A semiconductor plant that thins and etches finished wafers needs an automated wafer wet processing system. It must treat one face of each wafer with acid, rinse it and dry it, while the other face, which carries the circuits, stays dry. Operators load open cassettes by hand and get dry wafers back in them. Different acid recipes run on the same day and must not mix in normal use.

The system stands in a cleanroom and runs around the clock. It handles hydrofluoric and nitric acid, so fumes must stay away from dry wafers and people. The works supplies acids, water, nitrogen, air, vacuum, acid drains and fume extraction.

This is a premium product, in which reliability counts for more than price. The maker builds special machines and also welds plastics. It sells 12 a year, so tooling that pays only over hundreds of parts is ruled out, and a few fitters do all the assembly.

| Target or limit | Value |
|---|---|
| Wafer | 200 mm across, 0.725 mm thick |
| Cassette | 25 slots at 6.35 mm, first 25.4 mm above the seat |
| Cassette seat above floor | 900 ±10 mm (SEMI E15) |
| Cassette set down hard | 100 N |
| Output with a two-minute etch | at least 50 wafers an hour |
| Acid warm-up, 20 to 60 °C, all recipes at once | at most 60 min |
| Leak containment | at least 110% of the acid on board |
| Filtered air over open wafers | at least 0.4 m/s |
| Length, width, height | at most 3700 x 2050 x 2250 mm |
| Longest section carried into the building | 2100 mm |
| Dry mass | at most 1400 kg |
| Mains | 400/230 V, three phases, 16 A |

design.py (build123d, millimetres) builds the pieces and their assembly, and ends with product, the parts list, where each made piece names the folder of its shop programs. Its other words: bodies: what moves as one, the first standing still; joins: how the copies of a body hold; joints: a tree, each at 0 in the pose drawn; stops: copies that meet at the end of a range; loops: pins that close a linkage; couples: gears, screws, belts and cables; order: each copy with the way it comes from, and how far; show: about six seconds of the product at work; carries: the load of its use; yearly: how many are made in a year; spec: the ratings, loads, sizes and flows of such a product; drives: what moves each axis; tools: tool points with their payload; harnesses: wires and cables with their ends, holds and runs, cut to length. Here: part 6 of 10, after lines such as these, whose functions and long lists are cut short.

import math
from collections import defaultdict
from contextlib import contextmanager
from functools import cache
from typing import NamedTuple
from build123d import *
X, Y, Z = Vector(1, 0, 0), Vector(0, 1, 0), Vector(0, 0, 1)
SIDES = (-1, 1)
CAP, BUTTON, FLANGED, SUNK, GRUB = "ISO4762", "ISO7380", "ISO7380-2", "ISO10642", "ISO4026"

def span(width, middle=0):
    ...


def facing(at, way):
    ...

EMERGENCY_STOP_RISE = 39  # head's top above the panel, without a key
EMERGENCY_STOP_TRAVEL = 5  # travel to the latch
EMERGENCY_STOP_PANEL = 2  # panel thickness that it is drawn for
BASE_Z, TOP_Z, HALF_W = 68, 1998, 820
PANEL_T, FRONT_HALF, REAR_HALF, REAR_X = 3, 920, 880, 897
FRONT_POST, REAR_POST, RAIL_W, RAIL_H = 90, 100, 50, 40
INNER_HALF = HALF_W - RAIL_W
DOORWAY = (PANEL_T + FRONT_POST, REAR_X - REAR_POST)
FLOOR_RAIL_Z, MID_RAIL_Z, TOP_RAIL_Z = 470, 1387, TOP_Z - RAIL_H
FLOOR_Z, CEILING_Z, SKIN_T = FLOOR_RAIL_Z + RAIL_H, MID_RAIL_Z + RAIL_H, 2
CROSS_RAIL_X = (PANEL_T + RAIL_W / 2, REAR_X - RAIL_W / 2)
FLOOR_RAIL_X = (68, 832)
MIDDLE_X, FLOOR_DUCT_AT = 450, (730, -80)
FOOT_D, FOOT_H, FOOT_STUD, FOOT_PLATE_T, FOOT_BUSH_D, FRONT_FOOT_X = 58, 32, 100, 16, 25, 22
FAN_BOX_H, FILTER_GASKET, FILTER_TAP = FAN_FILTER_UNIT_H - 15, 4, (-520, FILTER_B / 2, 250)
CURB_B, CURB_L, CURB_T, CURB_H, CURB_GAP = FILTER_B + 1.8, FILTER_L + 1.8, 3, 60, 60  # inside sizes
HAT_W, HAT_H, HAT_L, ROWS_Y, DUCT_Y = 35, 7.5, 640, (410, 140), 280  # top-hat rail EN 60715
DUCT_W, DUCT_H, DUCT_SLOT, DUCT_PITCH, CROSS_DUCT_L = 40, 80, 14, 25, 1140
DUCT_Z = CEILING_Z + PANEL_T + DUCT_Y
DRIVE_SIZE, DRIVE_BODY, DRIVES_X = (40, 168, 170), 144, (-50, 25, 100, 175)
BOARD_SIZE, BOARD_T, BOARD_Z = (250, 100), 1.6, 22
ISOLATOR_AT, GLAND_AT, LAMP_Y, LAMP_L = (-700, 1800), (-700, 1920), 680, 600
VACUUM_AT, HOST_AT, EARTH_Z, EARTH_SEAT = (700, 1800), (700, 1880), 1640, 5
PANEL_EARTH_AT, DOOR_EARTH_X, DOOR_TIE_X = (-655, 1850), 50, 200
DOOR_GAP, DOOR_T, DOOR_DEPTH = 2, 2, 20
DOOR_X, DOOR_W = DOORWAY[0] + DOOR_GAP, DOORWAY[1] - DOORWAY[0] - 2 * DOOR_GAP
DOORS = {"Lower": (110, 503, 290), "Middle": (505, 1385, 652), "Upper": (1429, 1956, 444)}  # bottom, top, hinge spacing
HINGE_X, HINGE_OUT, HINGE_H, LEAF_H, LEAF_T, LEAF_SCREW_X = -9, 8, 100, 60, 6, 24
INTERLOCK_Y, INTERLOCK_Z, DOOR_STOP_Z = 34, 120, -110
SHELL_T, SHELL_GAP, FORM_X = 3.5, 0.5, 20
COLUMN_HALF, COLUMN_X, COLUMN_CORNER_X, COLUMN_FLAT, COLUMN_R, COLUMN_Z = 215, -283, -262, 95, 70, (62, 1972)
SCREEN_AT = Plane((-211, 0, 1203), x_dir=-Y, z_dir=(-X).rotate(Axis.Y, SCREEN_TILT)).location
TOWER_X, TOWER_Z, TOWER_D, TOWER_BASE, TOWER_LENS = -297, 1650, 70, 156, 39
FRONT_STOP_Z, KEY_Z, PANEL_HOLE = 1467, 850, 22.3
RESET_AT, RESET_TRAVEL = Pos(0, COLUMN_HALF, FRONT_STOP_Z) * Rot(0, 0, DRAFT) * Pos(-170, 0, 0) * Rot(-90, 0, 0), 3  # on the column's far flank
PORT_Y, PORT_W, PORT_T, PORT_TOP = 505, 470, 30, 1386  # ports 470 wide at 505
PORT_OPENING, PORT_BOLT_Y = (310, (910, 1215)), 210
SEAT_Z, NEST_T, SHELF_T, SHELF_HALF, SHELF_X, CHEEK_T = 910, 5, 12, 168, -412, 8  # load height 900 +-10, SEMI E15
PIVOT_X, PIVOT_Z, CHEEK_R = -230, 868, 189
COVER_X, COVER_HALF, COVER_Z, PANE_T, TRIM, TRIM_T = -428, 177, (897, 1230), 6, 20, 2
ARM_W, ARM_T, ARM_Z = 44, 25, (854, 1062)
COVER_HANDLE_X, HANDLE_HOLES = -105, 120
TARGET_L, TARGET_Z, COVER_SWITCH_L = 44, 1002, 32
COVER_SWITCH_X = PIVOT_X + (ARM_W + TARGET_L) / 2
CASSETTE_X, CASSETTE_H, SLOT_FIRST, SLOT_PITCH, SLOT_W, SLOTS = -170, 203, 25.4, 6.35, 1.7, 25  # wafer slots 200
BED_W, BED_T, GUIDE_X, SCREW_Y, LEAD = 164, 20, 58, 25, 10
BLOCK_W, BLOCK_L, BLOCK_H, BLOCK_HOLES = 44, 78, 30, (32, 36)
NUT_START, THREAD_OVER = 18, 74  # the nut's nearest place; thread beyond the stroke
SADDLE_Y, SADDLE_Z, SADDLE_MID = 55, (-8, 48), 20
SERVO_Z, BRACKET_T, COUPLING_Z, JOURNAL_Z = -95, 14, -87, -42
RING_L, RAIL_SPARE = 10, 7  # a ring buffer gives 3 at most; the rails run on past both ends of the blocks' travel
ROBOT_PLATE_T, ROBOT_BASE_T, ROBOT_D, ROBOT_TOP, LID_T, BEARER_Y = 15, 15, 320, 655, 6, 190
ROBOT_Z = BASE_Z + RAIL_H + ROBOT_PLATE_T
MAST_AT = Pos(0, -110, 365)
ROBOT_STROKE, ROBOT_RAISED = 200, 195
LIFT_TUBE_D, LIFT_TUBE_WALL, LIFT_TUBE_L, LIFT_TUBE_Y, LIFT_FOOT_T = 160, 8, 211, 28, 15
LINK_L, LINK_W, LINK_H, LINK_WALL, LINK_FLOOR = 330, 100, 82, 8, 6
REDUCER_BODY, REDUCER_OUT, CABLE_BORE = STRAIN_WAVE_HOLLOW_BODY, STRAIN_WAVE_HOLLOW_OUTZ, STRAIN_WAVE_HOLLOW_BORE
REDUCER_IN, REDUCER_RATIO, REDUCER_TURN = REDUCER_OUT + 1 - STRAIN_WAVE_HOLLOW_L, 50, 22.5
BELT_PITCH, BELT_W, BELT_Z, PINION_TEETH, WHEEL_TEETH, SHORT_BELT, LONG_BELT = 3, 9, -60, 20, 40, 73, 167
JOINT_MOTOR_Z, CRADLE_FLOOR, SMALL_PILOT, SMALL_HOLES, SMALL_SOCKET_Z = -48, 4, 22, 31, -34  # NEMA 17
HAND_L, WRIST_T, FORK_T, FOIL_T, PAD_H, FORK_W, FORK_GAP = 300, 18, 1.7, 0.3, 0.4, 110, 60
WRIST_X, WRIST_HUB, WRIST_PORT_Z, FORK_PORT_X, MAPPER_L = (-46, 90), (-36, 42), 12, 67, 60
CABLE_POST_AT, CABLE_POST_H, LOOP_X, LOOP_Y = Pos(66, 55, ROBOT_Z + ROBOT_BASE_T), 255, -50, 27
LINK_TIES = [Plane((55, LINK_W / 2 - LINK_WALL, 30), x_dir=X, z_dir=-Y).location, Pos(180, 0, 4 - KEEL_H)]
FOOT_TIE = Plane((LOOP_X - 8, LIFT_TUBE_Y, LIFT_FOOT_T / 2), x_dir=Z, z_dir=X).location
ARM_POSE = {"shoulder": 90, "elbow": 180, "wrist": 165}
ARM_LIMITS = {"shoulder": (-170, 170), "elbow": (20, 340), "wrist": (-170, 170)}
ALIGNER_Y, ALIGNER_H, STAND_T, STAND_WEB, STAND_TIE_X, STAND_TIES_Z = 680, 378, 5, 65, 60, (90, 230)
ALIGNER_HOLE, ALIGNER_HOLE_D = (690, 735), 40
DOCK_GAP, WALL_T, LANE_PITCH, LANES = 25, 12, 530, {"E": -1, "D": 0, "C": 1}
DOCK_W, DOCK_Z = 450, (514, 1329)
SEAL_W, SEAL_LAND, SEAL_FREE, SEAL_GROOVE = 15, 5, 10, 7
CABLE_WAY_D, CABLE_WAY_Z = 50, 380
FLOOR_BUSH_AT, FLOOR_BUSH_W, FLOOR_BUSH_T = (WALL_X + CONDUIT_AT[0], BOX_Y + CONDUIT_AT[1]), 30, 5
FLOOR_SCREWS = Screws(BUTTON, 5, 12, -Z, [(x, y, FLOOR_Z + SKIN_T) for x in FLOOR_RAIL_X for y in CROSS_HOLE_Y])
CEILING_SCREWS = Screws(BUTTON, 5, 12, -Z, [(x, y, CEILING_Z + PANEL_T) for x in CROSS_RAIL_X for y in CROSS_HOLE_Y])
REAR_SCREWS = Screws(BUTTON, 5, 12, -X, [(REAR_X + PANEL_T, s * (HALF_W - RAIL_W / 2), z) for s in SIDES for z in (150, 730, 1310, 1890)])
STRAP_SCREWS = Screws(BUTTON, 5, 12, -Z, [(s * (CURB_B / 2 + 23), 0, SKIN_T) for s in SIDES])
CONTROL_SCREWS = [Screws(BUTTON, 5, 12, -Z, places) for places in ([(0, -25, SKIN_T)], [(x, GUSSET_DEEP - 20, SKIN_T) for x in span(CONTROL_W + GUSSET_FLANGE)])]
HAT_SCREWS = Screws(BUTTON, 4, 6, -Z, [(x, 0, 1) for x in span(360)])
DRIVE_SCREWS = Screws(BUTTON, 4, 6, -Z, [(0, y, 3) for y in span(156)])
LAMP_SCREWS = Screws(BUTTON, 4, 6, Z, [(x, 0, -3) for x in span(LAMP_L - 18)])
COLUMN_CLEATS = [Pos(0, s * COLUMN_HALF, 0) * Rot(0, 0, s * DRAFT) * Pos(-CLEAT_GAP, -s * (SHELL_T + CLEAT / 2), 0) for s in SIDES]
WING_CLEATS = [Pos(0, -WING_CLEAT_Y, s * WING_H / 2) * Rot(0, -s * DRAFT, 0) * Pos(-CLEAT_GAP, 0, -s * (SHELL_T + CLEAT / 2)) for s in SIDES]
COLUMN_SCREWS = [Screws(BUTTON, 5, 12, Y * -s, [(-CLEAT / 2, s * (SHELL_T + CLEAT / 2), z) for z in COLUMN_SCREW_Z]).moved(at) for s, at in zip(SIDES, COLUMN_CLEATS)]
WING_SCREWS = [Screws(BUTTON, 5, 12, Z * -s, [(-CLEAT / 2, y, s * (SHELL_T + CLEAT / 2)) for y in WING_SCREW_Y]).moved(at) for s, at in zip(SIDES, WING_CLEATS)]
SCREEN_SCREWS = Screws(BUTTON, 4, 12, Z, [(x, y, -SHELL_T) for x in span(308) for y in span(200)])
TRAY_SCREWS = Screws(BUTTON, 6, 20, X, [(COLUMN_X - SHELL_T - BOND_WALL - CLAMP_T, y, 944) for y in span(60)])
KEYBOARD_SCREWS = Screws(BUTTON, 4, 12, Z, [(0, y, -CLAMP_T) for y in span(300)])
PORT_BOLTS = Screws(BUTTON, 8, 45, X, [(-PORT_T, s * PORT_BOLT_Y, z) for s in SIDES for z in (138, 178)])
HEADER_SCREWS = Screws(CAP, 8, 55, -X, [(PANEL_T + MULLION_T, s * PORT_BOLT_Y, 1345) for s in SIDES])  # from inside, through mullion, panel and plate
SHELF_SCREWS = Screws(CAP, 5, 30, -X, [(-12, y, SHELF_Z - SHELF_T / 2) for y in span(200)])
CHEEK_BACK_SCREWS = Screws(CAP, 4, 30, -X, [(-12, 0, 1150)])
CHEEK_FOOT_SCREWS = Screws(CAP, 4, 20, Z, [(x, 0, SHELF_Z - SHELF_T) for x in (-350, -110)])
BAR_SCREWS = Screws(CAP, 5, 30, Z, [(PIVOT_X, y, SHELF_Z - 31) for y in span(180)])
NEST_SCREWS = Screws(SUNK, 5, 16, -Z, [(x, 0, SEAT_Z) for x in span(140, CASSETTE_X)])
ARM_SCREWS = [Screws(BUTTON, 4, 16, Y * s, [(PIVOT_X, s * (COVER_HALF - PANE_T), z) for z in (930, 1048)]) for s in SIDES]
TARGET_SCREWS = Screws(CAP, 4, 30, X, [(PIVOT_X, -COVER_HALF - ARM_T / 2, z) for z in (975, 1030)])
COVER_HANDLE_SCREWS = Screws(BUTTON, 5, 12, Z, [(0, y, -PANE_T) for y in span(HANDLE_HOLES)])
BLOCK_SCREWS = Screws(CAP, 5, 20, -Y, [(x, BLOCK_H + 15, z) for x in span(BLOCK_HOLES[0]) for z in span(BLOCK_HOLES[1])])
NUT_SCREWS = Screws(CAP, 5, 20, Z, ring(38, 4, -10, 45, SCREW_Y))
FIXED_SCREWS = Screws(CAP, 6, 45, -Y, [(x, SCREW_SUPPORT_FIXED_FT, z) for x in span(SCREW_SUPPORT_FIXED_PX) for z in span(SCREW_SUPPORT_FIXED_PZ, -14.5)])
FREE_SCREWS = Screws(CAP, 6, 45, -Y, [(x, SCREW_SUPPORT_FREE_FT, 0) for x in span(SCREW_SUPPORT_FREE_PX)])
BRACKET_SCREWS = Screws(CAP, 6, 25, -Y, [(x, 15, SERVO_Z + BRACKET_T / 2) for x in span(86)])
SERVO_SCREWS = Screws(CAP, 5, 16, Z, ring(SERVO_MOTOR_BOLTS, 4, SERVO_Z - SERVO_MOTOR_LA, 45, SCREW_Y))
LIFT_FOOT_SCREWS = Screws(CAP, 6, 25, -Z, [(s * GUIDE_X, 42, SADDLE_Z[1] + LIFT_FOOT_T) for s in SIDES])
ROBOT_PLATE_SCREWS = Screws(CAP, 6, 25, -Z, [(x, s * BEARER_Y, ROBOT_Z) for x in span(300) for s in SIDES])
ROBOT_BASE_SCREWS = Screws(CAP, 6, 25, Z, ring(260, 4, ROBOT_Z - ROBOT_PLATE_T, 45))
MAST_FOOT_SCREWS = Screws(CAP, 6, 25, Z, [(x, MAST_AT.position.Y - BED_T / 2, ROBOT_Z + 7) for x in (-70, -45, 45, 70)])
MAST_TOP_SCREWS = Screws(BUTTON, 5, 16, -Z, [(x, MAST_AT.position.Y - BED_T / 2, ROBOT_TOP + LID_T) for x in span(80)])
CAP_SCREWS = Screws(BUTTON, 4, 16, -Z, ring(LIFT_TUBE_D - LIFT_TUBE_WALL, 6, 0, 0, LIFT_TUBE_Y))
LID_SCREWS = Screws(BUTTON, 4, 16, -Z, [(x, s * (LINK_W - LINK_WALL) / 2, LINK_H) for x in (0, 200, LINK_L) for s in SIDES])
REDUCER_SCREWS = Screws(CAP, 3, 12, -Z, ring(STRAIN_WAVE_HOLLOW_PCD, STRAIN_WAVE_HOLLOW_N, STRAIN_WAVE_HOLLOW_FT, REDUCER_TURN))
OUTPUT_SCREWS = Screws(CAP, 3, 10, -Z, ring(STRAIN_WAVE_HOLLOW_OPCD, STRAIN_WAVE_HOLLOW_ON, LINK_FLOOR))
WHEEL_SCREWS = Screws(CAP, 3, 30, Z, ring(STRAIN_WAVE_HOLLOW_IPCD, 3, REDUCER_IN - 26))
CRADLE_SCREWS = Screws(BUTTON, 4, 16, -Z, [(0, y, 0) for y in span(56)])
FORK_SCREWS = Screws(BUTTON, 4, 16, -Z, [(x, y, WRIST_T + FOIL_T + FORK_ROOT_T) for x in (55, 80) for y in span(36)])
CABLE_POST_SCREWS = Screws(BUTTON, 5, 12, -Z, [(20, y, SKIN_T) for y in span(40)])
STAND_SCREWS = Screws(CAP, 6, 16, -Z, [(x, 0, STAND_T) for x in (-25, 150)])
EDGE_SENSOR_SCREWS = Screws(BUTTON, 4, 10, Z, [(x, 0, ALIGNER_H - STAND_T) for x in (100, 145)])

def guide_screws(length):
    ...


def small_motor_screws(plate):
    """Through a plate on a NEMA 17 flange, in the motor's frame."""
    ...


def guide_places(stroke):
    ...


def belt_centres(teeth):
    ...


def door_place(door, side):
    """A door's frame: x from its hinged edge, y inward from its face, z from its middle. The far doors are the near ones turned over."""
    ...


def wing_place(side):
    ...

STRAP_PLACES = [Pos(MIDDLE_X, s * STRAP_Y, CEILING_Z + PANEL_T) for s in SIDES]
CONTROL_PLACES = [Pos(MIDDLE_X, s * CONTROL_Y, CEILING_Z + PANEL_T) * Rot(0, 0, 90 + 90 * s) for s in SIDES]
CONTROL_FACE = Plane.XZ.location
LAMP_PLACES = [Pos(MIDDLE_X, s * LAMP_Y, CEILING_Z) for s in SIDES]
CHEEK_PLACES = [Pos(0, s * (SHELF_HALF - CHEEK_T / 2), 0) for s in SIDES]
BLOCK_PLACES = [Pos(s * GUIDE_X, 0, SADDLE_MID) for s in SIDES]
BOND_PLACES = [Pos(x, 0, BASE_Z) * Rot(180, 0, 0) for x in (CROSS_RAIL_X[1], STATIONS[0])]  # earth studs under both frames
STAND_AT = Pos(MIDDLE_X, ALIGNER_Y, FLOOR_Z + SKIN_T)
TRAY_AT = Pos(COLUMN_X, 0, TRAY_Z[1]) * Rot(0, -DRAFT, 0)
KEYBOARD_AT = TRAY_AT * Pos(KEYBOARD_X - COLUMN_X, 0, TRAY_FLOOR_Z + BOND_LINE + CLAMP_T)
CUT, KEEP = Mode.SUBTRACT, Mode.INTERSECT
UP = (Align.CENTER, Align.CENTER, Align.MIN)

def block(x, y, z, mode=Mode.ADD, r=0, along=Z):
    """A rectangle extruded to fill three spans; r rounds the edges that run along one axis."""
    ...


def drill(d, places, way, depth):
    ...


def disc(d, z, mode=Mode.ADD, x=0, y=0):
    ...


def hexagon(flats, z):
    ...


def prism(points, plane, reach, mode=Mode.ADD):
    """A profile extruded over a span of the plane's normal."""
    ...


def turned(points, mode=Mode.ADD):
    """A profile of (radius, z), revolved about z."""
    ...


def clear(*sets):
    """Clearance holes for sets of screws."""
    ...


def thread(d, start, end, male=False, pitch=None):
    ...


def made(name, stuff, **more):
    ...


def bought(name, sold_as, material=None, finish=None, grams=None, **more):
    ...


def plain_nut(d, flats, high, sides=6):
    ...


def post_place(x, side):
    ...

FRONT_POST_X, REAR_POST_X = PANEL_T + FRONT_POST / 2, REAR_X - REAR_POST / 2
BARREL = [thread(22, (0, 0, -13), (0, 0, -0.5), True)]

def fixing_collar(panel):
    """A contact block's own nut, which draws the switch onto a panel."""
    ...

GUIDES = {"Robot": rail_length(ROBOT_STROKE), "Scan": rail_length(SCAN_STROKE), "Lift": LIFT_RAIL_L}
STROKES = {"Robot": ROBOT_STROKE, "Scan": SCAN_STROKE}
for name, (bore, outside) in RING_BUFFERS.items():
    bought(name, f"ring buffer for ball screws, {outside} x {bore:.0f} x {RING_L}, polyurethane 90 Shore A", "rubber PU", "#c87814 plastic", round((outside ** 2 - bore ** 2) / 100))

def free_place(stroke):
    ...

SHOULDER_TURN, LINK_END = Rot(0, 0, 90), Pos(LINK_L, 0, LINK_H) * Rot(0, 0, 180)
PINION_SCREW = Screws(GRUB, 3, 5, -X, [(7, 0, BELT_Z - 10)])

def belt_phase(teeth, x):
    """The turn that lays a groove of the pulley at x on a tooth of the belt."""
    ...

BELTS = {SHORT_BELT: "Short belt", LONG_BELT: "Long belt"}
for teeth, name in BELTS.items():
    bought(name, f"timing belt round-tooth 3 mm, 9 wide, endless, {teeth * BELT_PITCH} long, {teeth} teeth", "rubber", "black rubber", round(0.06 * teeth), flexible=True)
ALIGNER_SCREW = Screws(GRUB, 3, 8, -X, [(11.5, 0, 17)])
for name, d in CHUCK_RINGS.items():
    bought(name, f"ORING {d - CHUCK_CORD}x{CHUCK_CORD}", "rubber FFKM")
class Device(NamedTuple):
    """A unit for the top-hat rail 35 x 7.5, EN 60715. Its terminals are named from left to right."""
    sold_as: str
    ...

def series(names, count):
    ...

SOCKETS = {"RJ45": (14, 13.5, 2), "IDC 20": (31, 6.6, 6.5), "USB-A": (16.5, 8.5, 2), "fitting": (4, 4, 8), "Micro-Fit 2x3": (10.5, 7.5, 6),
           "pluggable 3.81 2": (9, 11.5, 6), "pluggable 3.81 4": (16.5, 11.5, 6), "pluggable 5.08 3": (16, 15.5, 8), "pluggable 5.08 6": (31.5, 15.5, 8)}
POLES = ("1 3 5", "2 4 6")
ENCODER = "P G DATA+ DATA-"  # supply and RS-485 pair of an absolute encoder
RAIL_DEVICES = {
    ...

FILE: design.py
    "Heater relay": Device("solid state relay with heat sink, 3 channels of 230 V 10 A, input 24 V, through terminals", 62, 100, 110, 70, 90, 600,
                           series("T N E", 3) + " PE", "N L1 L2 L3 A1 A2 A3 0V"),
    "Drive breaker": Device("circuit breaker 3-pole C6 400 V", 53.4, 85, 68, 45, 44, 204, *POLES),
    "Service breaker": Device("circuit breaker 1-pole C6 230 V", 17.8, 85, 68, 45, 44, 67, "1", "2"),
    "Control supply": Device("rail power supply 230 V to 24 V 20 A, current limited", 48, 124, 127, 110, 115, 830, "", "L N PE + -"),
    "Motor supply": Device("rail power supply 230 V to 48 V 10 A, current limited", 48, 124, 127, 110, 115, 830, "", "L N PE + -"),
    "Controller": Device("motion PLC 24 V 12 W, field bus, 2 network ports, 2 inputs, 3 IO-Link ports with isolated actuator supply, each limited to 3 A", 130, 100, 75, 70, 55, 650,
                         "", "24V 0V FE S1 S2 " + series("X", 12) + " " + series("UA 0A", 2), ("RJ45",) * 3),
    "Signal module": Device("PLC extension on the side bus, 8 in, 2 analogue in, 12 out", 50, 100, 75, 70, 55, 250, "", series("Q", 3) + " 0V Q4 Q5", ("IDC 20",)),
    "Shutter module": Device("PLC extension on the side bus, 3 motor bridges 24 V 1 A, 6 in", 80, 100, 75, 70, 55, 260, "", "24V 0V " + series("M N C U D", 3)),
    "Safety relay": Device("configurable two-channel safety relay 24 V, 12 in, 7 out of 2 A with off-delay, monitored reset, 2 status outputs", 112.5, 100, 115, 80, 95, 450,
                           "", "T1 T2 I1 I2 I3 I4 I5 I6 I7 24V 0V O3 O4 O5 O6 O1 O2 T3 I8 M1 M2", tier="T4 T5 I9 I10 O7 I12 T6 I11"),
    "Signal terminals": Device("rail distribution block 24 V, 8 ways: the sixth fused at 10 A, the others at 2 A", 102.5, 48, 42, 33, 32, 160, "", "+ - " + series("+ -", 8)),
    "Arm drive": Device("rail amplifier, 4 brushless axes, 48 V 3 A each, for serial absolute encoders, quick-stop input, brake chopper, short-circuit braking, safe torque off", 180, 120, 110, 90, 90, 1300,
                        "48V 0M 24V 0V SA SB " + series("U V W", 4) + " " + series(ENCODER, 4), "", ("RJ45",) * 2, "QS"),
    "Lift drive": Device("rail amplifier, 3 stepping axes, 48 V 2 A each, home inputs, safe torque off", 135, 120, 110, 90, 90, 900,
                         "48V 0M 24V 0V SA SB " + series("A B C D P G H", 3), "", ("RJ45",) * 2),
    "Vacuum valves": Device("rail manifold, 2 3/2 vacuum valves 24 V 1 W, each with filter and switch", 66, 80, 60, 50, 40, 260, "", "24V 0V Y1 Y2 S1 S2", ("fitting",) * 3),
    "Filter gauge": Device("differential pressure transmitter 0 to 500 Pa, 24 V, 0 to 10 V", 36, 85, 60, 45, 40, 90, "", "24V 0V OUT", ("fitting",)),
}
for name, device in RAIL_DEVICES.items():
    bought(name, device.sold_as + ", rail clip", "PA6-GF30 V0", "light grey plastic", device.grams)

CONTROL_ROWS = {  # side: the devices of each rail, from the top
    -1: [("Control supply", "Motor supply", "Heater relay", "Heater breaker", "Drive breaker", "Contactor", "Contactor", "Main breaker", "Service breaker", "Mains terminals")],
    1: [("Vacuum valves", "Filter gauge", "Signal terminals", "Safety relay", "Signal module", "Controller", "Shutter module"), ("Lift drive", "Arm drive")],
}


def chain(name, count, inputs):
    """Two-channel switches in series, from the safety relay's test outputs to two of its inputs: the four nets of each switch."""
    a, b = ([f"T{channel}", *(f"{name}{channel}{k}" for k in range(1, count)), last] for channel, last in zip((1, 2), inputs.split()))
    return [f"{a[k]} {a[k + 1]} {b[k]} {b[k + 1]}" for k in range(count)]


STOP_CHAIN, DOOR_CHAIN, COVER_CHAIN = chain("STOP", 3, "I1 I2"), chain("DOOR", 7, "I3 I4"), chain("COVER", 2, "I5 I6")
FIELD_PLUGS = [  # J2 to J10: hoods, safety relay, supply with valves and gauge, robot and aligner, near guards, far guards, console
    DOOR_CHAIN[6], "T1 T2 " + series("I", 7), "24V5 0V 24VS 0V Y1 Y2 S1 S2 24VS 0V GAUGE", "24VS 0V MAP 24VS 0V EDGE",
    *(nets for k in (0, 1) for nets in (" ".join([*DOOR_CHAIN[3 * k:3 * k + 3], STOP_CHAIN[k]]), COVER_CHAIN[k] + " 24V5 LAMP")),
    STOP_CHAIN[2] + " T1 I7 24VS RED AMBER GREEN"]
BOARD_HEADERS = {  # middle, and the nets from pin 1
    "J1": (-104.5, 36, "0V 0V QRED QAMBER QGREEN QY1 QY2 QLAMP 0V 0V MAP S1 S2 I7 24VS 0V AEDGE 0V AGAUGE 0V"),
    **{f"J{k + 2}": (DUCT_PITCH * (k - 3.5), 10, nets) for k, nets in enumerate(FIELD_PLUGS)}}
CARRIER_X = 6.5 * DUCT_PITCH


def rail_foot(wide):
    block(span(wide), span(HAT_W - 3), (0, HAT_H), CUT)
    block(span(wide), span(HAT_W), (HAT_H - 1, HAT_H), CUT)


def socket(kind, at, out, row=X):
    """The hollow that takes a plug."""
    with Locations(Plane(at, x_dir=row, z_dir=-out)):
        if kind == "fitting":
            Cylinder(SOCKETS[kind][0] / 2, SOCKETS[kind][2], align=UP, mode=CUT)
        else:
            Box(*SOCKETS[kind], align=UP, mode=CUT)


@cache
def make_rail_device(name):
    d = RAIL_DEVICES[name]
    with BuildPart() as case:
        block(span(d.wide), span(d.high), (2, HAT_H + d.shoulder))
        block(span(d.wide), span(d.nose), (2, HAT_H + d.deep))
        rail_foot(d.wide)
        with Locations(*d.terminals().values()):
            Box(4.2, 16, 6, mode=CUT)
        for k, kind in enumerate(d.sockets):
            socket(kind, d.socket(k), Z)
    return case.part


@bought("Board carrier", "rail carrier profile for boards 100 wide, 250 long, rail clip", "PVC", "green plastic", 150)
def make_board_carrier():
    long, wide = BOARD_SIZE
    with BuildPart() as carrier:
        block(span(long), span(wide + 5), (2, BOARD_Z + BOARD_T + 1.5))
        block(span(long), span(wide - 3), (HAT_H + 4, 2 * BOARD_Z), CUT)
        block(span(long), span(wide + 0.2), (BOARD_Z, BOARD_Z + BOARD_T), CUT)
        for s in SIDES:
            block(span(long), (s * 22, s * wide), (0, HAT_H + 2), CUT)
        rail_foot(long)
    return carrier.part


@made("Interface board", ("FR4", "green plastic"))
def make_interface_board():
    """It chains the stop buttons and guards, switches lamps and valves, and leads the sensors to the controller."""
    with BuildPart() as board:
        block(span(BOARD_SIZE[0]), span(BOARD_SIZE[1]), (0, BOARD_T))
    return board.part


@bought("Top hat rail", "top-hat rail 35 x 7.5, EN 60715, 640 long", "galvanised steel", "zinc steel", 225)
def make_top_hat_rail():
    side = [(12.5, 1), (12.5, HAT_H), (HAT_W / 2, HAT_H), (HAT_W / 2, HAT_H - 1), (13.5, HAT_H - 1), (13.5, 0)]
    with BuildPart() as rail:
        prism(side + [(-y, z) for y, z in side[::-1]], Plane.YZ, span(HAT_L))
        clear(HAT_SCREWS)
    return rail.part


def duct_body(length):
    block(span(length), span(DUCT_W), (0, DUCT_H))
    block(span(length), span(DUCT_W - 2), (1, DUCT_H - 1), CUT)
    block(span(length), span(DUCT_W - 8), (1, DUCT_H), CUT)
    with Locations((0, 0, 12)), GridLocations(DUCT_PITCH, 1, length // DUCT_PITCH, 1):
        Box(DUCT_SLOT, DUCT_W, DUCT_H, align=UP, mode=CUT)


@bought("Wiring duct", "slotted wiring duct 40 x 80, 640 long, self-adhesive", "PVC", "grey plastic", 130)
def make_wiring_duct():
    with BuildPart() as duct:
        duct_body(HAT_L)
    return duct.part


@bought("Cross duct", "slotted wiring duct 40 x 80, 1140 long, self-adhesive", "PVC", "grey plastic", 230)
def make_cross_duct():
    with BuildPart() as duct:
        duct_body(CROSS_DUCT_L)
    return duct.part


DRIVE_SOCKETS = {  # plug, top or bottom, and how far from the plate
    "mains": ("pluggable 5.08 3", 1, 62), "safety": ("pluggable 3.81 4", 1, 88), "bus in": ("RJ45", 1, 122), "bus out": ("RJ45", 1, 152),
    "motor": ("pluggable 5.08 6", -1, 100), "encoder": ("Micro-Fit 2x3", -1, 135),
}


@bought("Servo drive", "book-size servo amplifier to 0.4 kW, 230 V, with safe torque off", "aluminium and PC-ABS V0", "dark grey plastic", 1000)
def make_servo_drive():
    wide, high, deep = DRIVE_SIZE
    with BuildPart() as case:
        block(span(wide), span(high), (0, 3))
        block(span(wide), span(DRIVE_BODY), (0, deep))
        with Locations((0, 0, 5)), GridLocations(5, 1, 7, 1):
            Box(3, high, 42, align=UP, mode=CUT)  # air ways of the heat sink
        for kind, s, z in DRIVE_SOCKETS.values():
            socket(kind, (0, s * DRIVE_BODY / 2, z), Y * s)
        clear(DRIVE_SCREWS)
    return case.part


ISOLATOR = "lockable isolator 3-pole 25 A 400 V, one-hole mounting 22 mm, with detent"


@bought("Isolator", ISOLATOR, "PA6", "yellow plastic", 45, threads=BARREL)
def make_isolator():
    with BuildPart() as body:
        block(span(64), span(64), (0, 10), r=6)
        disc(22, (-13, 0))
        disc(10.1, (-10, 10), CUT)
    return body.part


@bought("Isolator knob", ISOLATOR, "PA6", "red plastic", 30)
def make_isolator_knob():
    with BuildPart() as knob:
        disc(10, (-9.9, 10.1))
        disc(52, (10.1, 16))
        block(span(14), span(52), (16, 34), r=6)
        drill(8, (-7, 15, 25), X, 14)  # for the padlock
    return knob.part


@bought("Isolator contacts", ISOLATOR, "PA6", "black plastic", 134, threads=[thread(22, (0, 0, -13), (0, 0, -PANEL_T))])
def make_isolator_contacts():
    with BuildPart() as contacts:
        block(span(45), span(54), (-63, -13), r=3)
        fixing_collar(PANEL_T)
        with Locations((0, 0, -45)), GridLocations(14, 54, 3, 2):
            Box(7, 16, 6, mode=CUT)  # terminals
    return contacts.part


@bought("Mains gland", "cable gland M22 x 1.5 for cable 10 to 14", "PA6", "grey plastic", 14, threads=BARREL)
def make_mains_gland():
    with BuildPart() as gland:
        turned([(7, -13), (11, -13), (11, 0), (14, 0), (14, 5), (12, 5), (12, 10), (14, 10), (14, 26, 5), (5.3, 26), (5.3, 10), (7, 10)])
    return gland.part


def panel_union(inside, outside, bore):
    """It is screwed into the panel from outside, with thread M12 x 1."""
    with BuildPart() as union:
        disc(12, (-inside, outside))
        hexagon(17, (0, 5))
        disc(bore, (-inside, outside), CUT)
    return union.part


UNION_IN, UNION_THREAD = 14, [thread(12, (0, 0, -12), (0, 0, 0), True)]


@bought("Vacuum inlet", "push-in bulkhead union M12 x 1 for tube 4", "nickel-plated brass", "chrome", 16, threads=UNION_THREAD)
def make_vacuum_inlet():
    return panel_union(UNION_IN, 14, 4)


@bought("Host socket", "network panel socket M12 X-coded, with lead", "nickel-plated brass", "chrome", 22, threads=UNION_THREAD)
def make_host_socket():
    with BuildPart() as body:
        add(panel_union(UNION_IN, 16, 8.2))
        disc(9, (-UNION_IN, 6))
    return body.part


@bought("Earth stud", "earthing weld stud M6 x 16 with collar, steel 4.8, copper plated", "mild steel S235", "copper", 7, threads=[thread(6, (0, 0, EARTH_SEAT), (0, 0, 16), True)])
def make_earth_stud():
    with BuildPart() as stud:
        disc(12, (0, EARTH_SEAT))
        disc(6, (0, 16))
    return stud.part


@bought("Earth nut", "ISO4032 M6")
def make_earth_nut():
    return plain_nut(6, 10, 5.2)


@bought("Cabinet lamp", "LED light bar 600 long, 24 V 12 W", "aluminium and PC", "white plastic", 350)
def make_cabinet_lamp():
    """It hangs under the ceiling, beside the filter."""
    with BuildPart() as lamp:
        block(span(LAMP_L), span(30), (-3, 0), r=4)
        prism([(-15, 0), (-15, -20, 12), (15, -20, 12), (15, 0)], Plane.YZ, span(LAMP_L - 40))
        clear(LAMP_SCREWS)
    return lamp.part


# ================================================================ Places, joins and joints, in the order of assembly
PLACES, BODIES = defaultdict(list), defaultdict(list, frame=[])
JOINS, JOINTS, STOPS, COUPLES, LOOPS, DRIVES, TOOLS = [], [], [], [], [], [], []
STEPS = [[]]
SCREW_NAMES = {CAP: "Cap screw", BUTTON: "Button screw", FLANGED: "Flanged screw", SUNK: "Countersunk screw", GRUB: "Set screw"}
HERE = Location()


def numbers(vector):
    return [round(v, 6) + 0.0 for v in vector]


def join(how, first, *others):
    JOINS.extend([first, other, how] for other in others)


def stop(joint, at, *between):
    STOPS.append({"joint": joint, "at": at, "between": list(between)})


def drive(joint, by, rated, peak, speed, brake=False):
    DRIVES.append({"joint": joint, "by": by, "rated": rated, "peak": peak, "speed": speed, "brake": brake})


class Site(NamedTuple):
    """A frame on one of the bodies. Places and ways are given in it; a move is the way out of a piece's place, at its full length."""
    at: Location = HERE
    body: str = "frame"

    def on(self, at=HERE, body=None):
        return Site(self.at * at, body or self.body)

    def point(self, *p):
        return numbers(Plane(self.at).from_local_coords(Vector(*p)))

    def way(self, v):
        return numbers(Plane(self.at).from_local_coords(v) - self.at.position)

    def put(self, piece, at=HERE):
        PLACES[piece].append(self.at * at)
        copy = f"{piece}-{len(PLACES[piece])}"
        BODIES[self.body].append(copy)
        return copy

    def step(self, copies, *moves):
        way_in = {"path": [self.way(m) for m in moves]} if len(moves) > 1 else {"from": self.way(moves[0].normalized()), "travel": moves[0].length} if moves else {}
        STEPS[-1].append({"put": copies, **way_in})
        return copies

    def fit(self, piece, at=HERE, *moves, **joins):
        """One copy in a step of its own, with its joins: weld=[copies], glue=[copies] and so on."""
        copy, = self.step([self.put(piece, at)], *moves)
        for how, others in joins.items():
            join(how, copy, *others)
        return copy

    def screw(self, *sets, then=(), wetted=False):
        """then: further moves, once the screws are clear of their holes. Wetted screws are of PEEK; steel cap and set screws, which hold the drives, are locked."""
        for s in sets:
            size = f"M{s.d}x{s.length}"
            name = f"{SCREW_NAMES[s.kind]} {size}"
            if wetted:
                name = f"PEEK {name[0].lower()}{name[1:]}"
                bought(name, f"{s.kind} {size}", "PEEK", "#b8a888 plastic")
            elif s.kind != FLANGED:
                bought(name, f"{s.kind} {size}" + " with locking patch" * (s.kind in (CAP, GRUB)), "stainless steel 316", "stainless steel")
            self.step([self.put(name, facing(p, -s.way)) for p in s.places], s.way * -(s.length + 1), *then)

    @contextmanager
    def group(self, name, *moves):
        """What is fitted inside is built on the bench, and goes in as one."""
        STEPS.append([])
        yield
        steps = STEPS.pop()
        STEPS[-1].append({"group": name, "steps": steps})
        self.step(["@" + name], *moves)

    def joint(self, name, kind, axis, at=(0, 0, 0), reach=None, **more):
        """A new body of the same name, on a joint to this one."""
        JOINTS.append({"name": name, "type": kind, "on": self.body, "moves": name, "at": self.point(at), "axis": self.way(axis), **({"range": list(reach)} if reach else {}), **more})
        return self.on(body=name)


MACHINE = Site()


def fit_foot(x, y, under=BASE_Z):
    with MACHINE.group(f"foot at {x:.0f} {y:.0f}", Z * -50):
        MACHINE.fit("Levelling foot", Pos(x, y, 0))
        MACHINE.fit("Foot nut", Pos(x, y, under - 8), Z * 60)


def fit_earth_stud(site, on):
    """Welded on before the coat, and masked."""
    site.fit("Earth stud", HERE, Z * 30, weld=[on])
    site.fit("Earth nut", Pos(0, 0, EARTH_SEAT + 1), Z * 30)


def fit_front_frame():
    """One weldment; like the wet frame, it is lifted by slings under its lowest rails."""
    m, rail_y = MACHINE, HALF_W - RAIL_W / 2
    posts, cross = {}, {}
    for s, rear in zip(SIDES, ("Near rear post", "Far rear post")):
        posts[s] = [m.fit("Front post", post_place(FRONT_POST_X, s), *([Y * 100] if posts else [])), m.fit(rear, post_place(REAR_POST_X, s), X * 100)]
        for post, plate, x in zip(posts[s], ("Front foot plate", "Rear foot plate"), (FRONT_POST_X, REAR_POST_X)):
            m.fit(plate, post_place(x, s), Z * -20, weld=[post])
        for z in (BASE_Z, MID_RAIL_Z, TOP_RAIL_Z):
            m.fit("Side rail", Pos(sum(DOORWAY) / 2, s * rail_y, z + RAIL_H / 2) * Rot(90 + 90 * s, 0, 0), Y * (s * 60), weld=posts[s])
        for door in DOORS:
            m.on(door_place(door, s)).fit("Door stop", Pos(DOOR_W + DOOR_GAP, DOOR_DEPTH, DOOR_STOP_Z), X * -30, weld=posts[s][1:])
    for z in (BASE_Z, FLOOR_RAIL_Z, MID_RAIL_Z, TOP_RAIL_Z):
        turn = Rot(0, 180 * (z == BASE_Z), 0)  # the lowest have their holes below, for the dock bars
        cross[z] = [m.fit("Cross rail", Pos(x, 0, z + RAIL_H / 2) * turn, X * (SIDES[k] * 120), weld=[posts[s][k] for s in SIDES])
                    for k, x in enumerate(FLOOR_RAIL_X if z == FLOOR_RAIL_Z else CROSS_RAIL_X)]
    for s in SIDES:
        m.fit("Robot bearer", Pos(MIDDLE_X, s * BEARER_Y, BASE_Z), Z * 60, weld=cross[BASE_Z])
        for y in span(2 * PORT_BOLT_Y, s * PORT_Y):
            m.fit("Mullion", Pos(PANEL_T, y, BASE_Z + RAIL_H), X * -60, weld=[cross[BASE_Z][0], cross[MID_RAIL_Z][0]])
    m.fit("Aligner bearer", Pos(MIDDLE_X, ALIGNER_Y, FLOOR_RAIL_Z), Z * 60, weld=cross[FLOOR_RAIL_Z])
    panel = [m.fit("Front panel", HERE, X * -50, weld=[posts[s][0] for s in SIDES] + [cross[z][0] for z in (BASE_Z, MID_RAIL_Z, TOP_RAIL_Z)])]  # stitched inside
    for s, cleat in zip(SIDES, COLUMN_CLEATS):
        m.fit("Column cleat", cleat, X * -40, weld=panel)
        m.fit("Port blank", Pos(0, s * (PORT_Y - 10), CEILING_Z), X * -40, weld=panel)
        for at in WING_CLEATS:
            m.fit("Wing cleat", wing_place(s) * at, X * -40, weld=panel)
    m.fit("Tray strut", Pos(0, 0, TRAY_SCREWS.places[0][2]), X * -40, weld=panel)
    fit_earth_stud(m.on(facing((REAR_POST_X, -INNER_HALF, EARTH_Z), Y)), posts[-1][1])
    m.fit("Earth stud", BOND_PLACES[0], Z * -30, weld=cross[BASE_Z][1:])
    for s in SIDES:
        for x in (FRONT_FOOT_X, REAR_POST_X):
            fit_foot(x, s * rail_y)


def fit_guide(use, rail, block_site):
    """A rail with its block."""
    _, carriage = rail.step([rail.put(f"{use} rail"), block_site.put(f"{use} block")], Y * 40)
    screws, z = guide_screws(GUIDES[use]), (rail.at.inverse() * block_site.at).position.Z
    hidden = [p for p in screws.places if abs(p[2] - z) < BLOCK_L / 2 + 5]
    rail.screw(screws._replace(places=[p for p in screws.places if p not in hidden]))
    if hidden:  # the block is pushed along for these
        rail.screw(screws._replace(places=hidden))
        STEPS[-1][-1]["aside"] = {carriage: rail.way(Z * -math.copysign(BLOCK_L + 12, z))}


def fit_screw_axis(use, name, bed, travelled, sense):
    """Rails, saddle, ball screw, bearings, coupling and motor on a bed. The joint counts along sense x z. Gives the saddle's site."""
    stroke, axis = STROKES[use], Pos(0, SCREW_Y, 0)
    ends = (-sense * travelled, sense * (stroke - travelled))
    saddle = bed.on(Pos(0, 0, NUT_START + travelled)).joint(name, "slide", Z * sense, (GUIDE_X, BLOCK_H / 2, SADDLE_MID), sorted(ends))
    rotor = bed.on(axis).joint(f"{name} screw", "hinge", Z)
    for rail, carriage in zip(guide_places(stroke), BLOCK_PLACES):
        fit_guide(use, bed.on(rail), saddle.on(carriage))
    with bed.group(f"{name} spindle", Y * 70):
        bridge = saddle.fit("Saddle")
        screw, nut = bed.step([rotor.put(f"{use} ball screw"), saddle.put(f"{use} ball nut", axis)], Z * -(stroke + 100))
        saddle.screw(NUT_SCREWS)
        rings = [saddle.fit("Flange buffer", axis * Pos(0, 0, -10 - RING_L), Z * -(stroke + 100), glue=[nut]),
                 saddle.fit("Saddle buffer", axis * Pos(0, 0, 2 * SADDLE_MID), Z * (stroke + 100), glue=[bridge])]
        fixed, _ = bed.step([bed.put("Fixed support", axis), rotor.put("Fixed bearing")], Z * -70)
        rotor.fit("Bearing nut", Pos(0, 0, JOURNAL_Z), Z * -30)
        free, bearing = bed.step([bed.put("Free support", axis * free_place(stroke)), rotor.put("Free bearing", free_place(stroke))], Z * 30)
        join("press", bearing, screw)
    for end, buffer, support in zip(ends, rings, (fixed, free)):
        stop(name, end, buffer, support)
    bed.screw(FIXED_SCREWS, FREE_SCREWS.moved(free_place(stroke)))
    saddle.screw(BLOCK_SCREWS.moved(*BLOCK_PLACES))
    coupling = rotor.fit("Coupling", Pos(0, 0, COUPLING_Z), Z * -60, clamp=[screw])
    with bed.group(f"{name} motor", Z * -200):
        bed.fit("Motor bracket", Pos(0, 0, SERVO_Z))
        motor = bed.step([bed.put(f"{use} motor", axis * Pos(0, 0, SERVO_Z)), rotor.put(f"{use} motor shaft", Pos(0, 0, SERVO_Z))], Z * -40)
        for p in SERVO_SCREWS.places:  # each goes in through the flute at its corner of the motor
            bed.screw(SERVO_SCREWS._replace(places=[p]), then=[Vector(p.X, p.Y - SCREW_Y)])
    join("clamp", coupling, motor[1])
    bed.screw(BRACKET_SCREWS)
    COUPLES.append({"follows": rotor.body, "drive": name, "ratio": -sense * 360 / LEAD, "between": [screw, nut], "unit": True})
    return saddle, motor

def fit_arm_joint(name, seat, belt, zero):
    """Reducer, motor and belt under a lid. zero: the joint's angle, in the seat's frame, from which it counts. Gives the output's site."""
    centres, angle = belt_centres(belt), ARM_POSE[name]
    output = seat.joint(name, "hinge", Z, (0, 0, 10), [limit - angle for limit in ARM_LIMITS[name]]).on(Pos(0, 0, REDUCER_OUT) * Rot(0, 0, zero + angle))
    wheel = seat.joint(f"{name} input", "hinge", Z, (0, 0, -10)).on(belt_phase(belt, 0))
    cradle, hung = seat.on(Pos(centres, 0, 0)), Pos(0, 0, JOINT_MOTOR_Z) * Rot(180, 0, 0)
    rotor = cradle.joint(f"{name} rotor", "hinge", Z, (0, 0, JOINT_MOTOR_Z + 10)).on(belt_phase(belt, centres))
    _, flange, shaft = seat.step([seat.put("Reducer housing", Rot(0, 0, REDUCER_TURN)), output.put("Reducer output", Pos(0, 0, -REDUCER_OUT)), wheel.put("Reducer input")], Z * 40)
    seat.screw(REDUCER_SCREWS)
    large = wheel.fit("Reducer pulley", HERE, Z * -30)
    wheel.screw(WHEEL_SCREWS)
    with seat.group(f"{name} motor", Z * -70):
        cradle.fit("Motor cradle")
        motor = seat.step([cradle.put("Joint motor", hung), rotor.put("Joint motor shaft", hung)], Z * 70)
        cradle.on(hung).screw(small_motor_screws(CRADLE_FLOOR))
        small = rotor.fit("Motor pulley", HERE, Z * -30)
        rotor.screw(PINION_SCREW)
    cradle.screw(CRADLE_SCREWS)
    loop = seat.put(BELTS[belt], Pos(0, 0, BELT_Z))
    STEPS[-1].append({"put": [loop], "in_place": "wound"})  # it is endless, and slips over the pulleys while the cradle is slack
    COUPLES.append({"follows": wheel.body, "drive": name, "ratio": -REDUCER_RATIO, "between": [shaft, flange], "unit": True})
    COUPLES.append({"follows": rotor.body, "drive": wheel.body, "between": [small, large], "belt": loop})
    drive(name, motor, 5.4, 18, 180)  # the reducer's ratings; the motor gives 0.19 N m x 100 x 0.7
    return output


def fit_robot():
    base = MACHINE.on(Pos(MIDDLE_X, 0, 0))
    base.fit("Robot plate", Pos(0, 0, ROBOT_Z), Z * 30, X * 700)
    base.screw(ROBOT_PLATE_SCREWS)
    floor = MACHINE.fit("Floor", Pos(MIDDLE_X, 0, FLOOR_Z), Z * 10, X * 900)
    MACHINE.screw(FLOOR_SCREWS)
    MACHINE.fit("Floor duct", Pos(*FLOOR_DUCT_AT, FLOOR_Z + SKIN_T), Z * 50, glue=[floor])
    MACHINE.fit("Floor grommet", facing((*ALIGNER_HOLE, FLOOR_Z + SKIN_T), -Z), Z * 30, press=[floor])  # each grommet is squeezed through its hole, and holds by its lips
    MACHINE.fit("Floor bush", Pos(*FLOOR_BUSH_AT, FLOOR_Z), Z * -10, X * 100, glue=[floor])
    with base.group("robot column", Z * 1900):
        base.fit("Robot mast", MAST_AT)
        saddle, motor = fit_screw_axis("Robot", "robot lift", base.on(MAST_AT), ROBOT_RAISED, 1)
        drive("robot lift", motor, 700, 2100, 250, brake=True)
        base.fit("Robot base", Pos(0, 0, ROBOT_Z), Z * -30)
        base.screw(MAST_FOOT_SCREWS)
        base.fit("Cable post", CABLE_POST_AT, X * 100)
        base.on(CABLE_POST_AT).screw(CABLE_POST_SCREWS)
        foot = saddle.on(Pos(0, -MAST_AT.position.Y, SADDLE_Z[1]))
        with foot.group("lift tube", Z * 120):
            plate = foot.fit("Lift foot")
            foot.fit("Lift tube", Pos(0, LIFT_TUBE_Y, LIFT_FOOT_T), Z * 30, weld=[plate])  # TIG
            foot.fit("Tie mount", FOOT_TIE, X * 20, Z * -30, glue=[plate])
        saddle.screw(LIFT_FOOT_SCREWS)
        base.fit("Robot shell", Pos(0, 0, ROBOT_Z + 5), Z * 700)
        base.fit("Robot lid", Pos(0, 0, ROBOT_TOP), Z * 200)
        base.screw(MAST_TOP_SCREWS)
        cap = foot.on(Pos(0, 0, LIFT_FOOT_T + LIFT_TUBE_L + LID_T))
        with cap.group("shoulder", Z * 90):
            cap.fit("Shoulder cap")
            link = fit_arm_joint("shoulder", cap.on(SHOULDER_TURN), SHORT_BELT, -90)
        cap.screw(CAP_SCREWS)
    base.screw(ROBOT_BASE_SCREWS)
    for name in ("elbow", "wrist"):
        with link.group(f"link to {name}", Z * 100):
            shell = link.fit("Link")
            link.fit("Cable liner", HERE, Z * 170, press=[shell])
            for at in LINK_TIES:
                link.fit("Tie mount", at, Plane(at).z_dir * 10, Z * 90, glue=[shell])
        link.screw(OUTPUT_SCREWS)
        with link.group(name, Z * 90):
            link.fit("Link lid", Pos(0, 0, LINK_H))
            output = fit_arm_joint(name, link.on(LINK_END), LONG_BELT, 180)
        link.screw(LID_SCREWS)
        link = output
    with link.group("hand", Z * 100):
        link.fit("Cable liner", HERE, Z * 110, press=[link.fit("Wrist")])
        link.fit("Hose barb", facing((WRIST_HUB[1], 0, WRIST_PORT_Z), -X), X * -6, Z * 20)
        link.fit("Mapping sensor", facing((WRIST_X[0], 0, WRIST_PORT_Z), -X), X * -20)
    link.screw(OUTPUT_SCREWS)
    with link.group("fork", Z * 30):
        fork = link.fit("Fork", Pos(0, 0, WRIST_T + FOIL_T))
        link.fit("Fork foil", Pos(0, 0, WRIST_T), Z * -10, glue=[fork])
    link.screw(FORK_SCREWS)
    seat = (HAND_L, 0, WRIST_T + FOIL_T + FORK_T + PAD_H)
    TOOLS.append({"on": fork, "at": link.point(seat), "payload_kg": 0.2})
    return link.on(Pos(seat))


def fit_aligner():
    stand = MACHINE.on(STAND_AT)
    flange = stand.on(Pos(0, 0, ALIGNER_H - STAND_T))
    rotor = flange.joint("aligner", "hinge", Z, (0, 0, -10))
    with stand.group("aligner", Z * 30, Y * 300):
        stand.fit("Aligner stand")
        motor = stand.step([flange.put("Aligner motor"), rotor.put("Aligner motor shaft")], Z * -40)
        flange.screw(small_motor_screws(STAND_T))
        chuck = rotor.fit("Aligner chuck", HERE, Z * 30)
        rotor.screw(ALIGNER_SCREW)
        stand.fit("Edge sensor", Pos(0, 0, ALIGNER_H), Z * 30)
        stand.screw(EDGE_SENSOR_SCREWS)
    stand.screw(STAND_SCREWS)
    drive("aligner", motor, 0.19, 0.5, 360)
    TOOLS.append({"on": chuck, "at": rotor.point(0, 0, 45), "payload_kg": 0.2})


def fit_control_gear(piece, plate, rows):
    face = plate.on(CONTROL_FACE)
    with plate.group(piece.lower(), Z * 600):
        sheet = plate.fit(piece)
        for y, row in zip(ROWS_Y, rows):
            line, x = face.on(Pos(0, y, 0)), 20 - HAT_L / 2
            rail = line.fit("Top hat rail", HERE, Z * 30)
            line.screw(HAT_SCREWS)
            for name in row:
                wide = RAIL_DEVICES[name].wide
                line.fit(name, Pos(x + wide / 2, 0, 0), X * (HAT_L / 2 - x + 10), clamp=[rail])
                x += wide + 4
        face.fit("Wiring duct", Pos(0, DUCT_Y, 0), Z * 150, glue=[sheet])
        if piece == "Power plate":
            for x in DRIVES_X:
                seat = face.on(Pos(x, ROWS_Y[1], 0))
                seat.fit("Servo drive", HERE, Z * 200)
                seat.screw(DRIVE_SCREWS, then=[Z * 200])
        else:
            carrier = line.fit("Board carrier", Pos(CARRIER_X, 0, 0), X * 320, clamp=[rail])
            line.fit("Interface board", Pos(CARRIER_X, 0, BOARD_Z), X * 320, clamp=[carrier])
    for screws, way in zip(CONTROL_SCREWS, (Y * -300, Z * 600)):
        plate.screw(screws, then=[way])


def fit_top_storey():
    m, top = MACHINE, MACHINE.on(Pos(MIDDLE_X, 0, CEILING_Z + PANEL_T))
    with m.group("ceiling", Z * 30, X * 920):
        ceiling = m.fit("Ceiling", Pos(MIDDLE_X, 0, CEILING_Z))
        top.fit("Filter curb", Pos(0, 0, CURB_H / 2), Z * 30, weld=[ceiling])  # stitched outside
        for at in LAMP_PLACES:
            m.fit("Cabinet lamp", at, Z * -30)
            m.on(at).screw(LAMP_SCREWS)
    m.screw(CEILING_SCREWS)
    top.fit("Filter gasket", HERE, Z * 600, glue=[ceiling])
    unit = top.on(Pos(0, 0, FILTER_GASKET) * Rot(0, 0, -90))
    fan = unit.joint("fan", "hinge", Z, (0, 0, 150))
    _, *motor = m.step([unit.put("Air filter"), unit.put("Fan box"), fan.put("Fan wheel")], Z * 600)
    drive("fan", motor, 0.9, 1.5, 8400)
    for at in STRAP_PLACES:
        m.fit("Filter strap", at, Z * 600)
        m.on(at).screw(STRAP_SCREWS)
    for piece, at, s in zip(("Power plate", "Control plate"), CONTROL_PLACES, SIDES):
        fit_control_gear(piece, m.on(at), CONTROL_ROWS[s])
    with m.group("rear panel", X * 100):
        panel = m.fit("Rear panel", Pos(REAR_X, 0, 0))
        fit_earth_stud(m.on(facing((REAR_X, *PANEL_EARTH_AT), -X)), panel)
        switch, inlet = (m.on(Plane((REAR_X + PANEL_T, *at), x_dir=Y, z_dir=X).location) for at in (ISOLATOR_AT, GLAND_AT))
        knob = switch.joint("isolator", "hinge", Z, reach=(0, 90))
        JOINTS[-1]["holds_by"] = switch.step([switch.put("Isolator"), knob.put("Isolator knob")], Z * 30)
        inlet.fit("Mains gland", HERE, Z * 30)
        inlet.fit("Panel nut", Pos(0, 0, -PANEL_T - 6), Z * -30)
        switch.fit("Isolator contacts", HERE, Z * -30)
        for piece, at in (("Vacuum inlet", VACUUM_AT), ("Host socket", HOST_AT)):
            m.fit(piece, facing((REAR_X + PANEL_T, *at), X), X * 30)
        for z in (DUCT_Z, CABLE_WAY_Z):
            m.fit("Cross duct", Plane((REAR_X, 0, z), x_dir=-Y, z_dir=-X).location, X * -30, glue=[panel])
    m.screw(REAR_SCREWS)
    m.fit("Cross duct", Plane((PANEL_T, 0, DUCT_Z), x_dir=Y, z_dir=X).location, X * 55, Z * 350, glue=["Front panel-1"])
    dock = m.on(Pos(REAR_X + PANEL_T, 0, 0))
    frame = dock.fit("Dock frame", HERE, X * 50, glue=[panel])
    dock.fit("Dock seal", Pos(DOCK_GAP - SEAL_GROOVE, 0, sum(DOCK_Z) / 2), X * 50, glue=[frame])


def fit_stop_button(name, face, panel):
    """The button from the front; its nut and contacts from behind."""
    head = face.joint(name, "slide", -Z, (0, 0, EMERGENCY_STOP_RISE), (0, EMERGENCY_STOP_TRAVEL))
    JOINTS[-1]["holds_by"] = face.step([face.put("Stop button body"), head.put("Stop button head")], Z * 30)
    face.fit("Stop button nut", Pos(0, 0, EMERGENCY_STOP_PANEL - panel), Z * -70)
    face.fit("Stop button contacts", HERE, Z * -70)


def fit_console():
    m, screen, tower = MACHINE, MACHINE.on(SCREEN_AT), MACHINE.on(Pos(TOWER_X, 0, TOWER_Z))
    with m.group("column", X * -320):
        m.fit("Column")
        join("glue", *screen.step([screen.put("Monitor"), screen.put("Monitor glass")], Z * 200))
        screen.screw(SCREEN_SCREWS)
        stack = [tower.put(piece, Pos(0, 0, TOWER_BASE + k * TOWER_LENS)) for k, piece in enumerate(("Green lamp", "Amber lamp", "Red lamp", "Tower cap"))]
        tower.step([tower.put("Tower base"), *stack], Z * 350)
        tower.fit("Panel nut", Pos(0, 0, -SHELL_T - 6), Z * -15, X * 330)
        fit_stop_button("front stop", m.on(facing((COLUMN_X, 0, FRONT_STOP_Z), -X)), SHELL_T)
        reset = m.on(RESET_AT)
        cap = reset.joint("reset", "slide", -Z, (0, 0, 7), (0, RESET_TRAVEL))
        reset.step([reset.put("Reset button"), cap.put("Reset cap")], Z * 30)
        reset.fit("Reset contacts", HERE, Z * -60)
        key = m.on(Pos(COLUMN_X, 0, KEY_Z) * Rot(0, -90, 0))
        plug = key.joint("key", "hinge", -Z, reach=(0, 90))
        JOINTS[-1]["holds_by"] = key.step([key.put("Key switch"), plug.put("Key")], Z * 30)
        key.fit("Key switch contacts", HERE, Z * -60)
    m.screw(*COLUMN_SCREWS)
    for s in SIDES:
        wing = m.on(wing_place(s))
        wing.fit("Wing", HERE, X * -320)
        wing.screw(*WING_SCREWS)
    with m.group("tray", X * -60):
        tray = m.fit("Keyboard tray", TRAY_AT)
        m.fit("Tray clamp", TRAY_AT, Vector(-10, 0, 60), glue=[tray])
    m.screw(TRAY_SCREWS, then=[Z * 60, X * -300])
    m.fit("Keyboard", KEYBOARD_AT, Z * 60)
    m.on(KEYBOARD_AT).screw(KEYBOARD_SCREWS)


def fit_port(letter, side):
    port, name = MACHINE.on(Pos(0, side * PORT_Y, 0)), f"cover {letter}"
    cover = port.joint(name, "hinge", -Y, (PIVOT_X, 0, PIVOT_Z), (0, 180))
    hinge = JOINTS[-1]
    with port.group(f"port {letter}", X * -600):
        plate = port.fit("Port plate")
        port.fit("Shelf", HERE, X * -30)
        port.screw(SHELF_SCREWS)
        for piece, at in zip(("Switch cheek", "Cheek"), CHEEK_PLACES):
            port.fit(piece, at, X * -400)
            port.on(at).screw(CHEEK_BACK_SCREWS, CHEEK_FOOT_SCREWS)
        port.fit("Cover switch", facing((COVER_SWITCH_X, -SHELF_HALF, TARGET_Z), Y), Y * 20)
        bar = port.fit("Pivot bar", HERE, Z * -30)
        port.screw(BAR_SCREWS)
        nest = port.fit("Cassette nest", Pos(CASSETTE_X, 0, SEAT_Z), Z * 350)
        port.screw(NEST_SCREWS)
        if side > 0:
            port.fit("Cassette", Pos(CASSETTE_X, 0, SEAT_Z), Z * 350, rests=[nest])
        with port.group(name, Z * 550):
            top = cover.fit("Cover top", Pos(0, 0, COVER_Z[1]))
            front = cover.fit("Cover front", Pos(COVER_X, 0, COVER_Z[0]), X * -30, glue=[top])
            arms = []
            for s, screws in zip(SIDES, ARM_SCREWS):
                out, y = Y * (30 * s), s * COVER_HALF
                pane = cover.fit("Cover side", Pos(0, y - s * PANE_T / 2, 0), out, glue=[top, front])
                corner = (COVER_X - TRIM_T, y + s * TRIM_T, COVER_Z[1] + TRIM_T)
                cover.fit("Upright trim", Plane(corner, x_dir=X if s > 0 else Y, z_dir=-Z).location, out, glue=[front, pane])
                cover.fit("Side trim", Plane(corner, x_dir=-Y if s > 0 else -Z, z_dir=X).location, out, glue=[top, pane])
                arms.append(cover.fit("Cover arm", Pos(PIVOT_X, y + s * ARM_T / 2, PIVOT_Z), out))
                cover.screw(screws)
            trim = cover.fit("Front trim", Plane(corner, x_dir=-Z, z_dir=-Y).location, Z * 30, glue=[top, front])
            cover.fit("Cover magnet", HERE, Y * -30)
            cover.screw(TARGET_SCREWS)
            handle = cover.on(Pos(COVER_HANDLE_X, 0, COVER_Z[1]))
            handle.fit("Cover handle", HERE, Z * 30)
            handle.screw(COVER_HANDLE_SCREWS)
        for s, arm in zip(SIDES, arms):
            at = facing((PIVOT_X, s * COVER_HALF, PIVOT_Z), Y * s)
            housing, shaft = hinge["holds_by"] = port.step([cover.put("Pivot housing", at), port.put("Pivot shaft", at)], Y * (60 * s))
            join("press", housing, arm)
            join("press", shaft, bar)
    port.screw(PORT_BOLTS)
    port.fit("Port header", HERE, X * -40)
    port.screw(HEADER_SCREWS, then=[X * 100, Y * (side * HALF_W)])
    stop(name, 0, top, plate)
    stop(name, 180, trim, plate)


# A door opens until its face meets the edge of the front panel.
DOOR_EDGE = Vector(DOOR_X + HINGE_X - PANEL_T, FRONT_HALF - HALF_W - HINGE_OUT)
DOOR_SWING = round(90 + math.degrees(math.atan2(DOOR_EDGE.X, DOOR_EDGE.Y) + math.asin(HINGE_OUT / DOOR_EDGE.length)) - 0.05, 1)
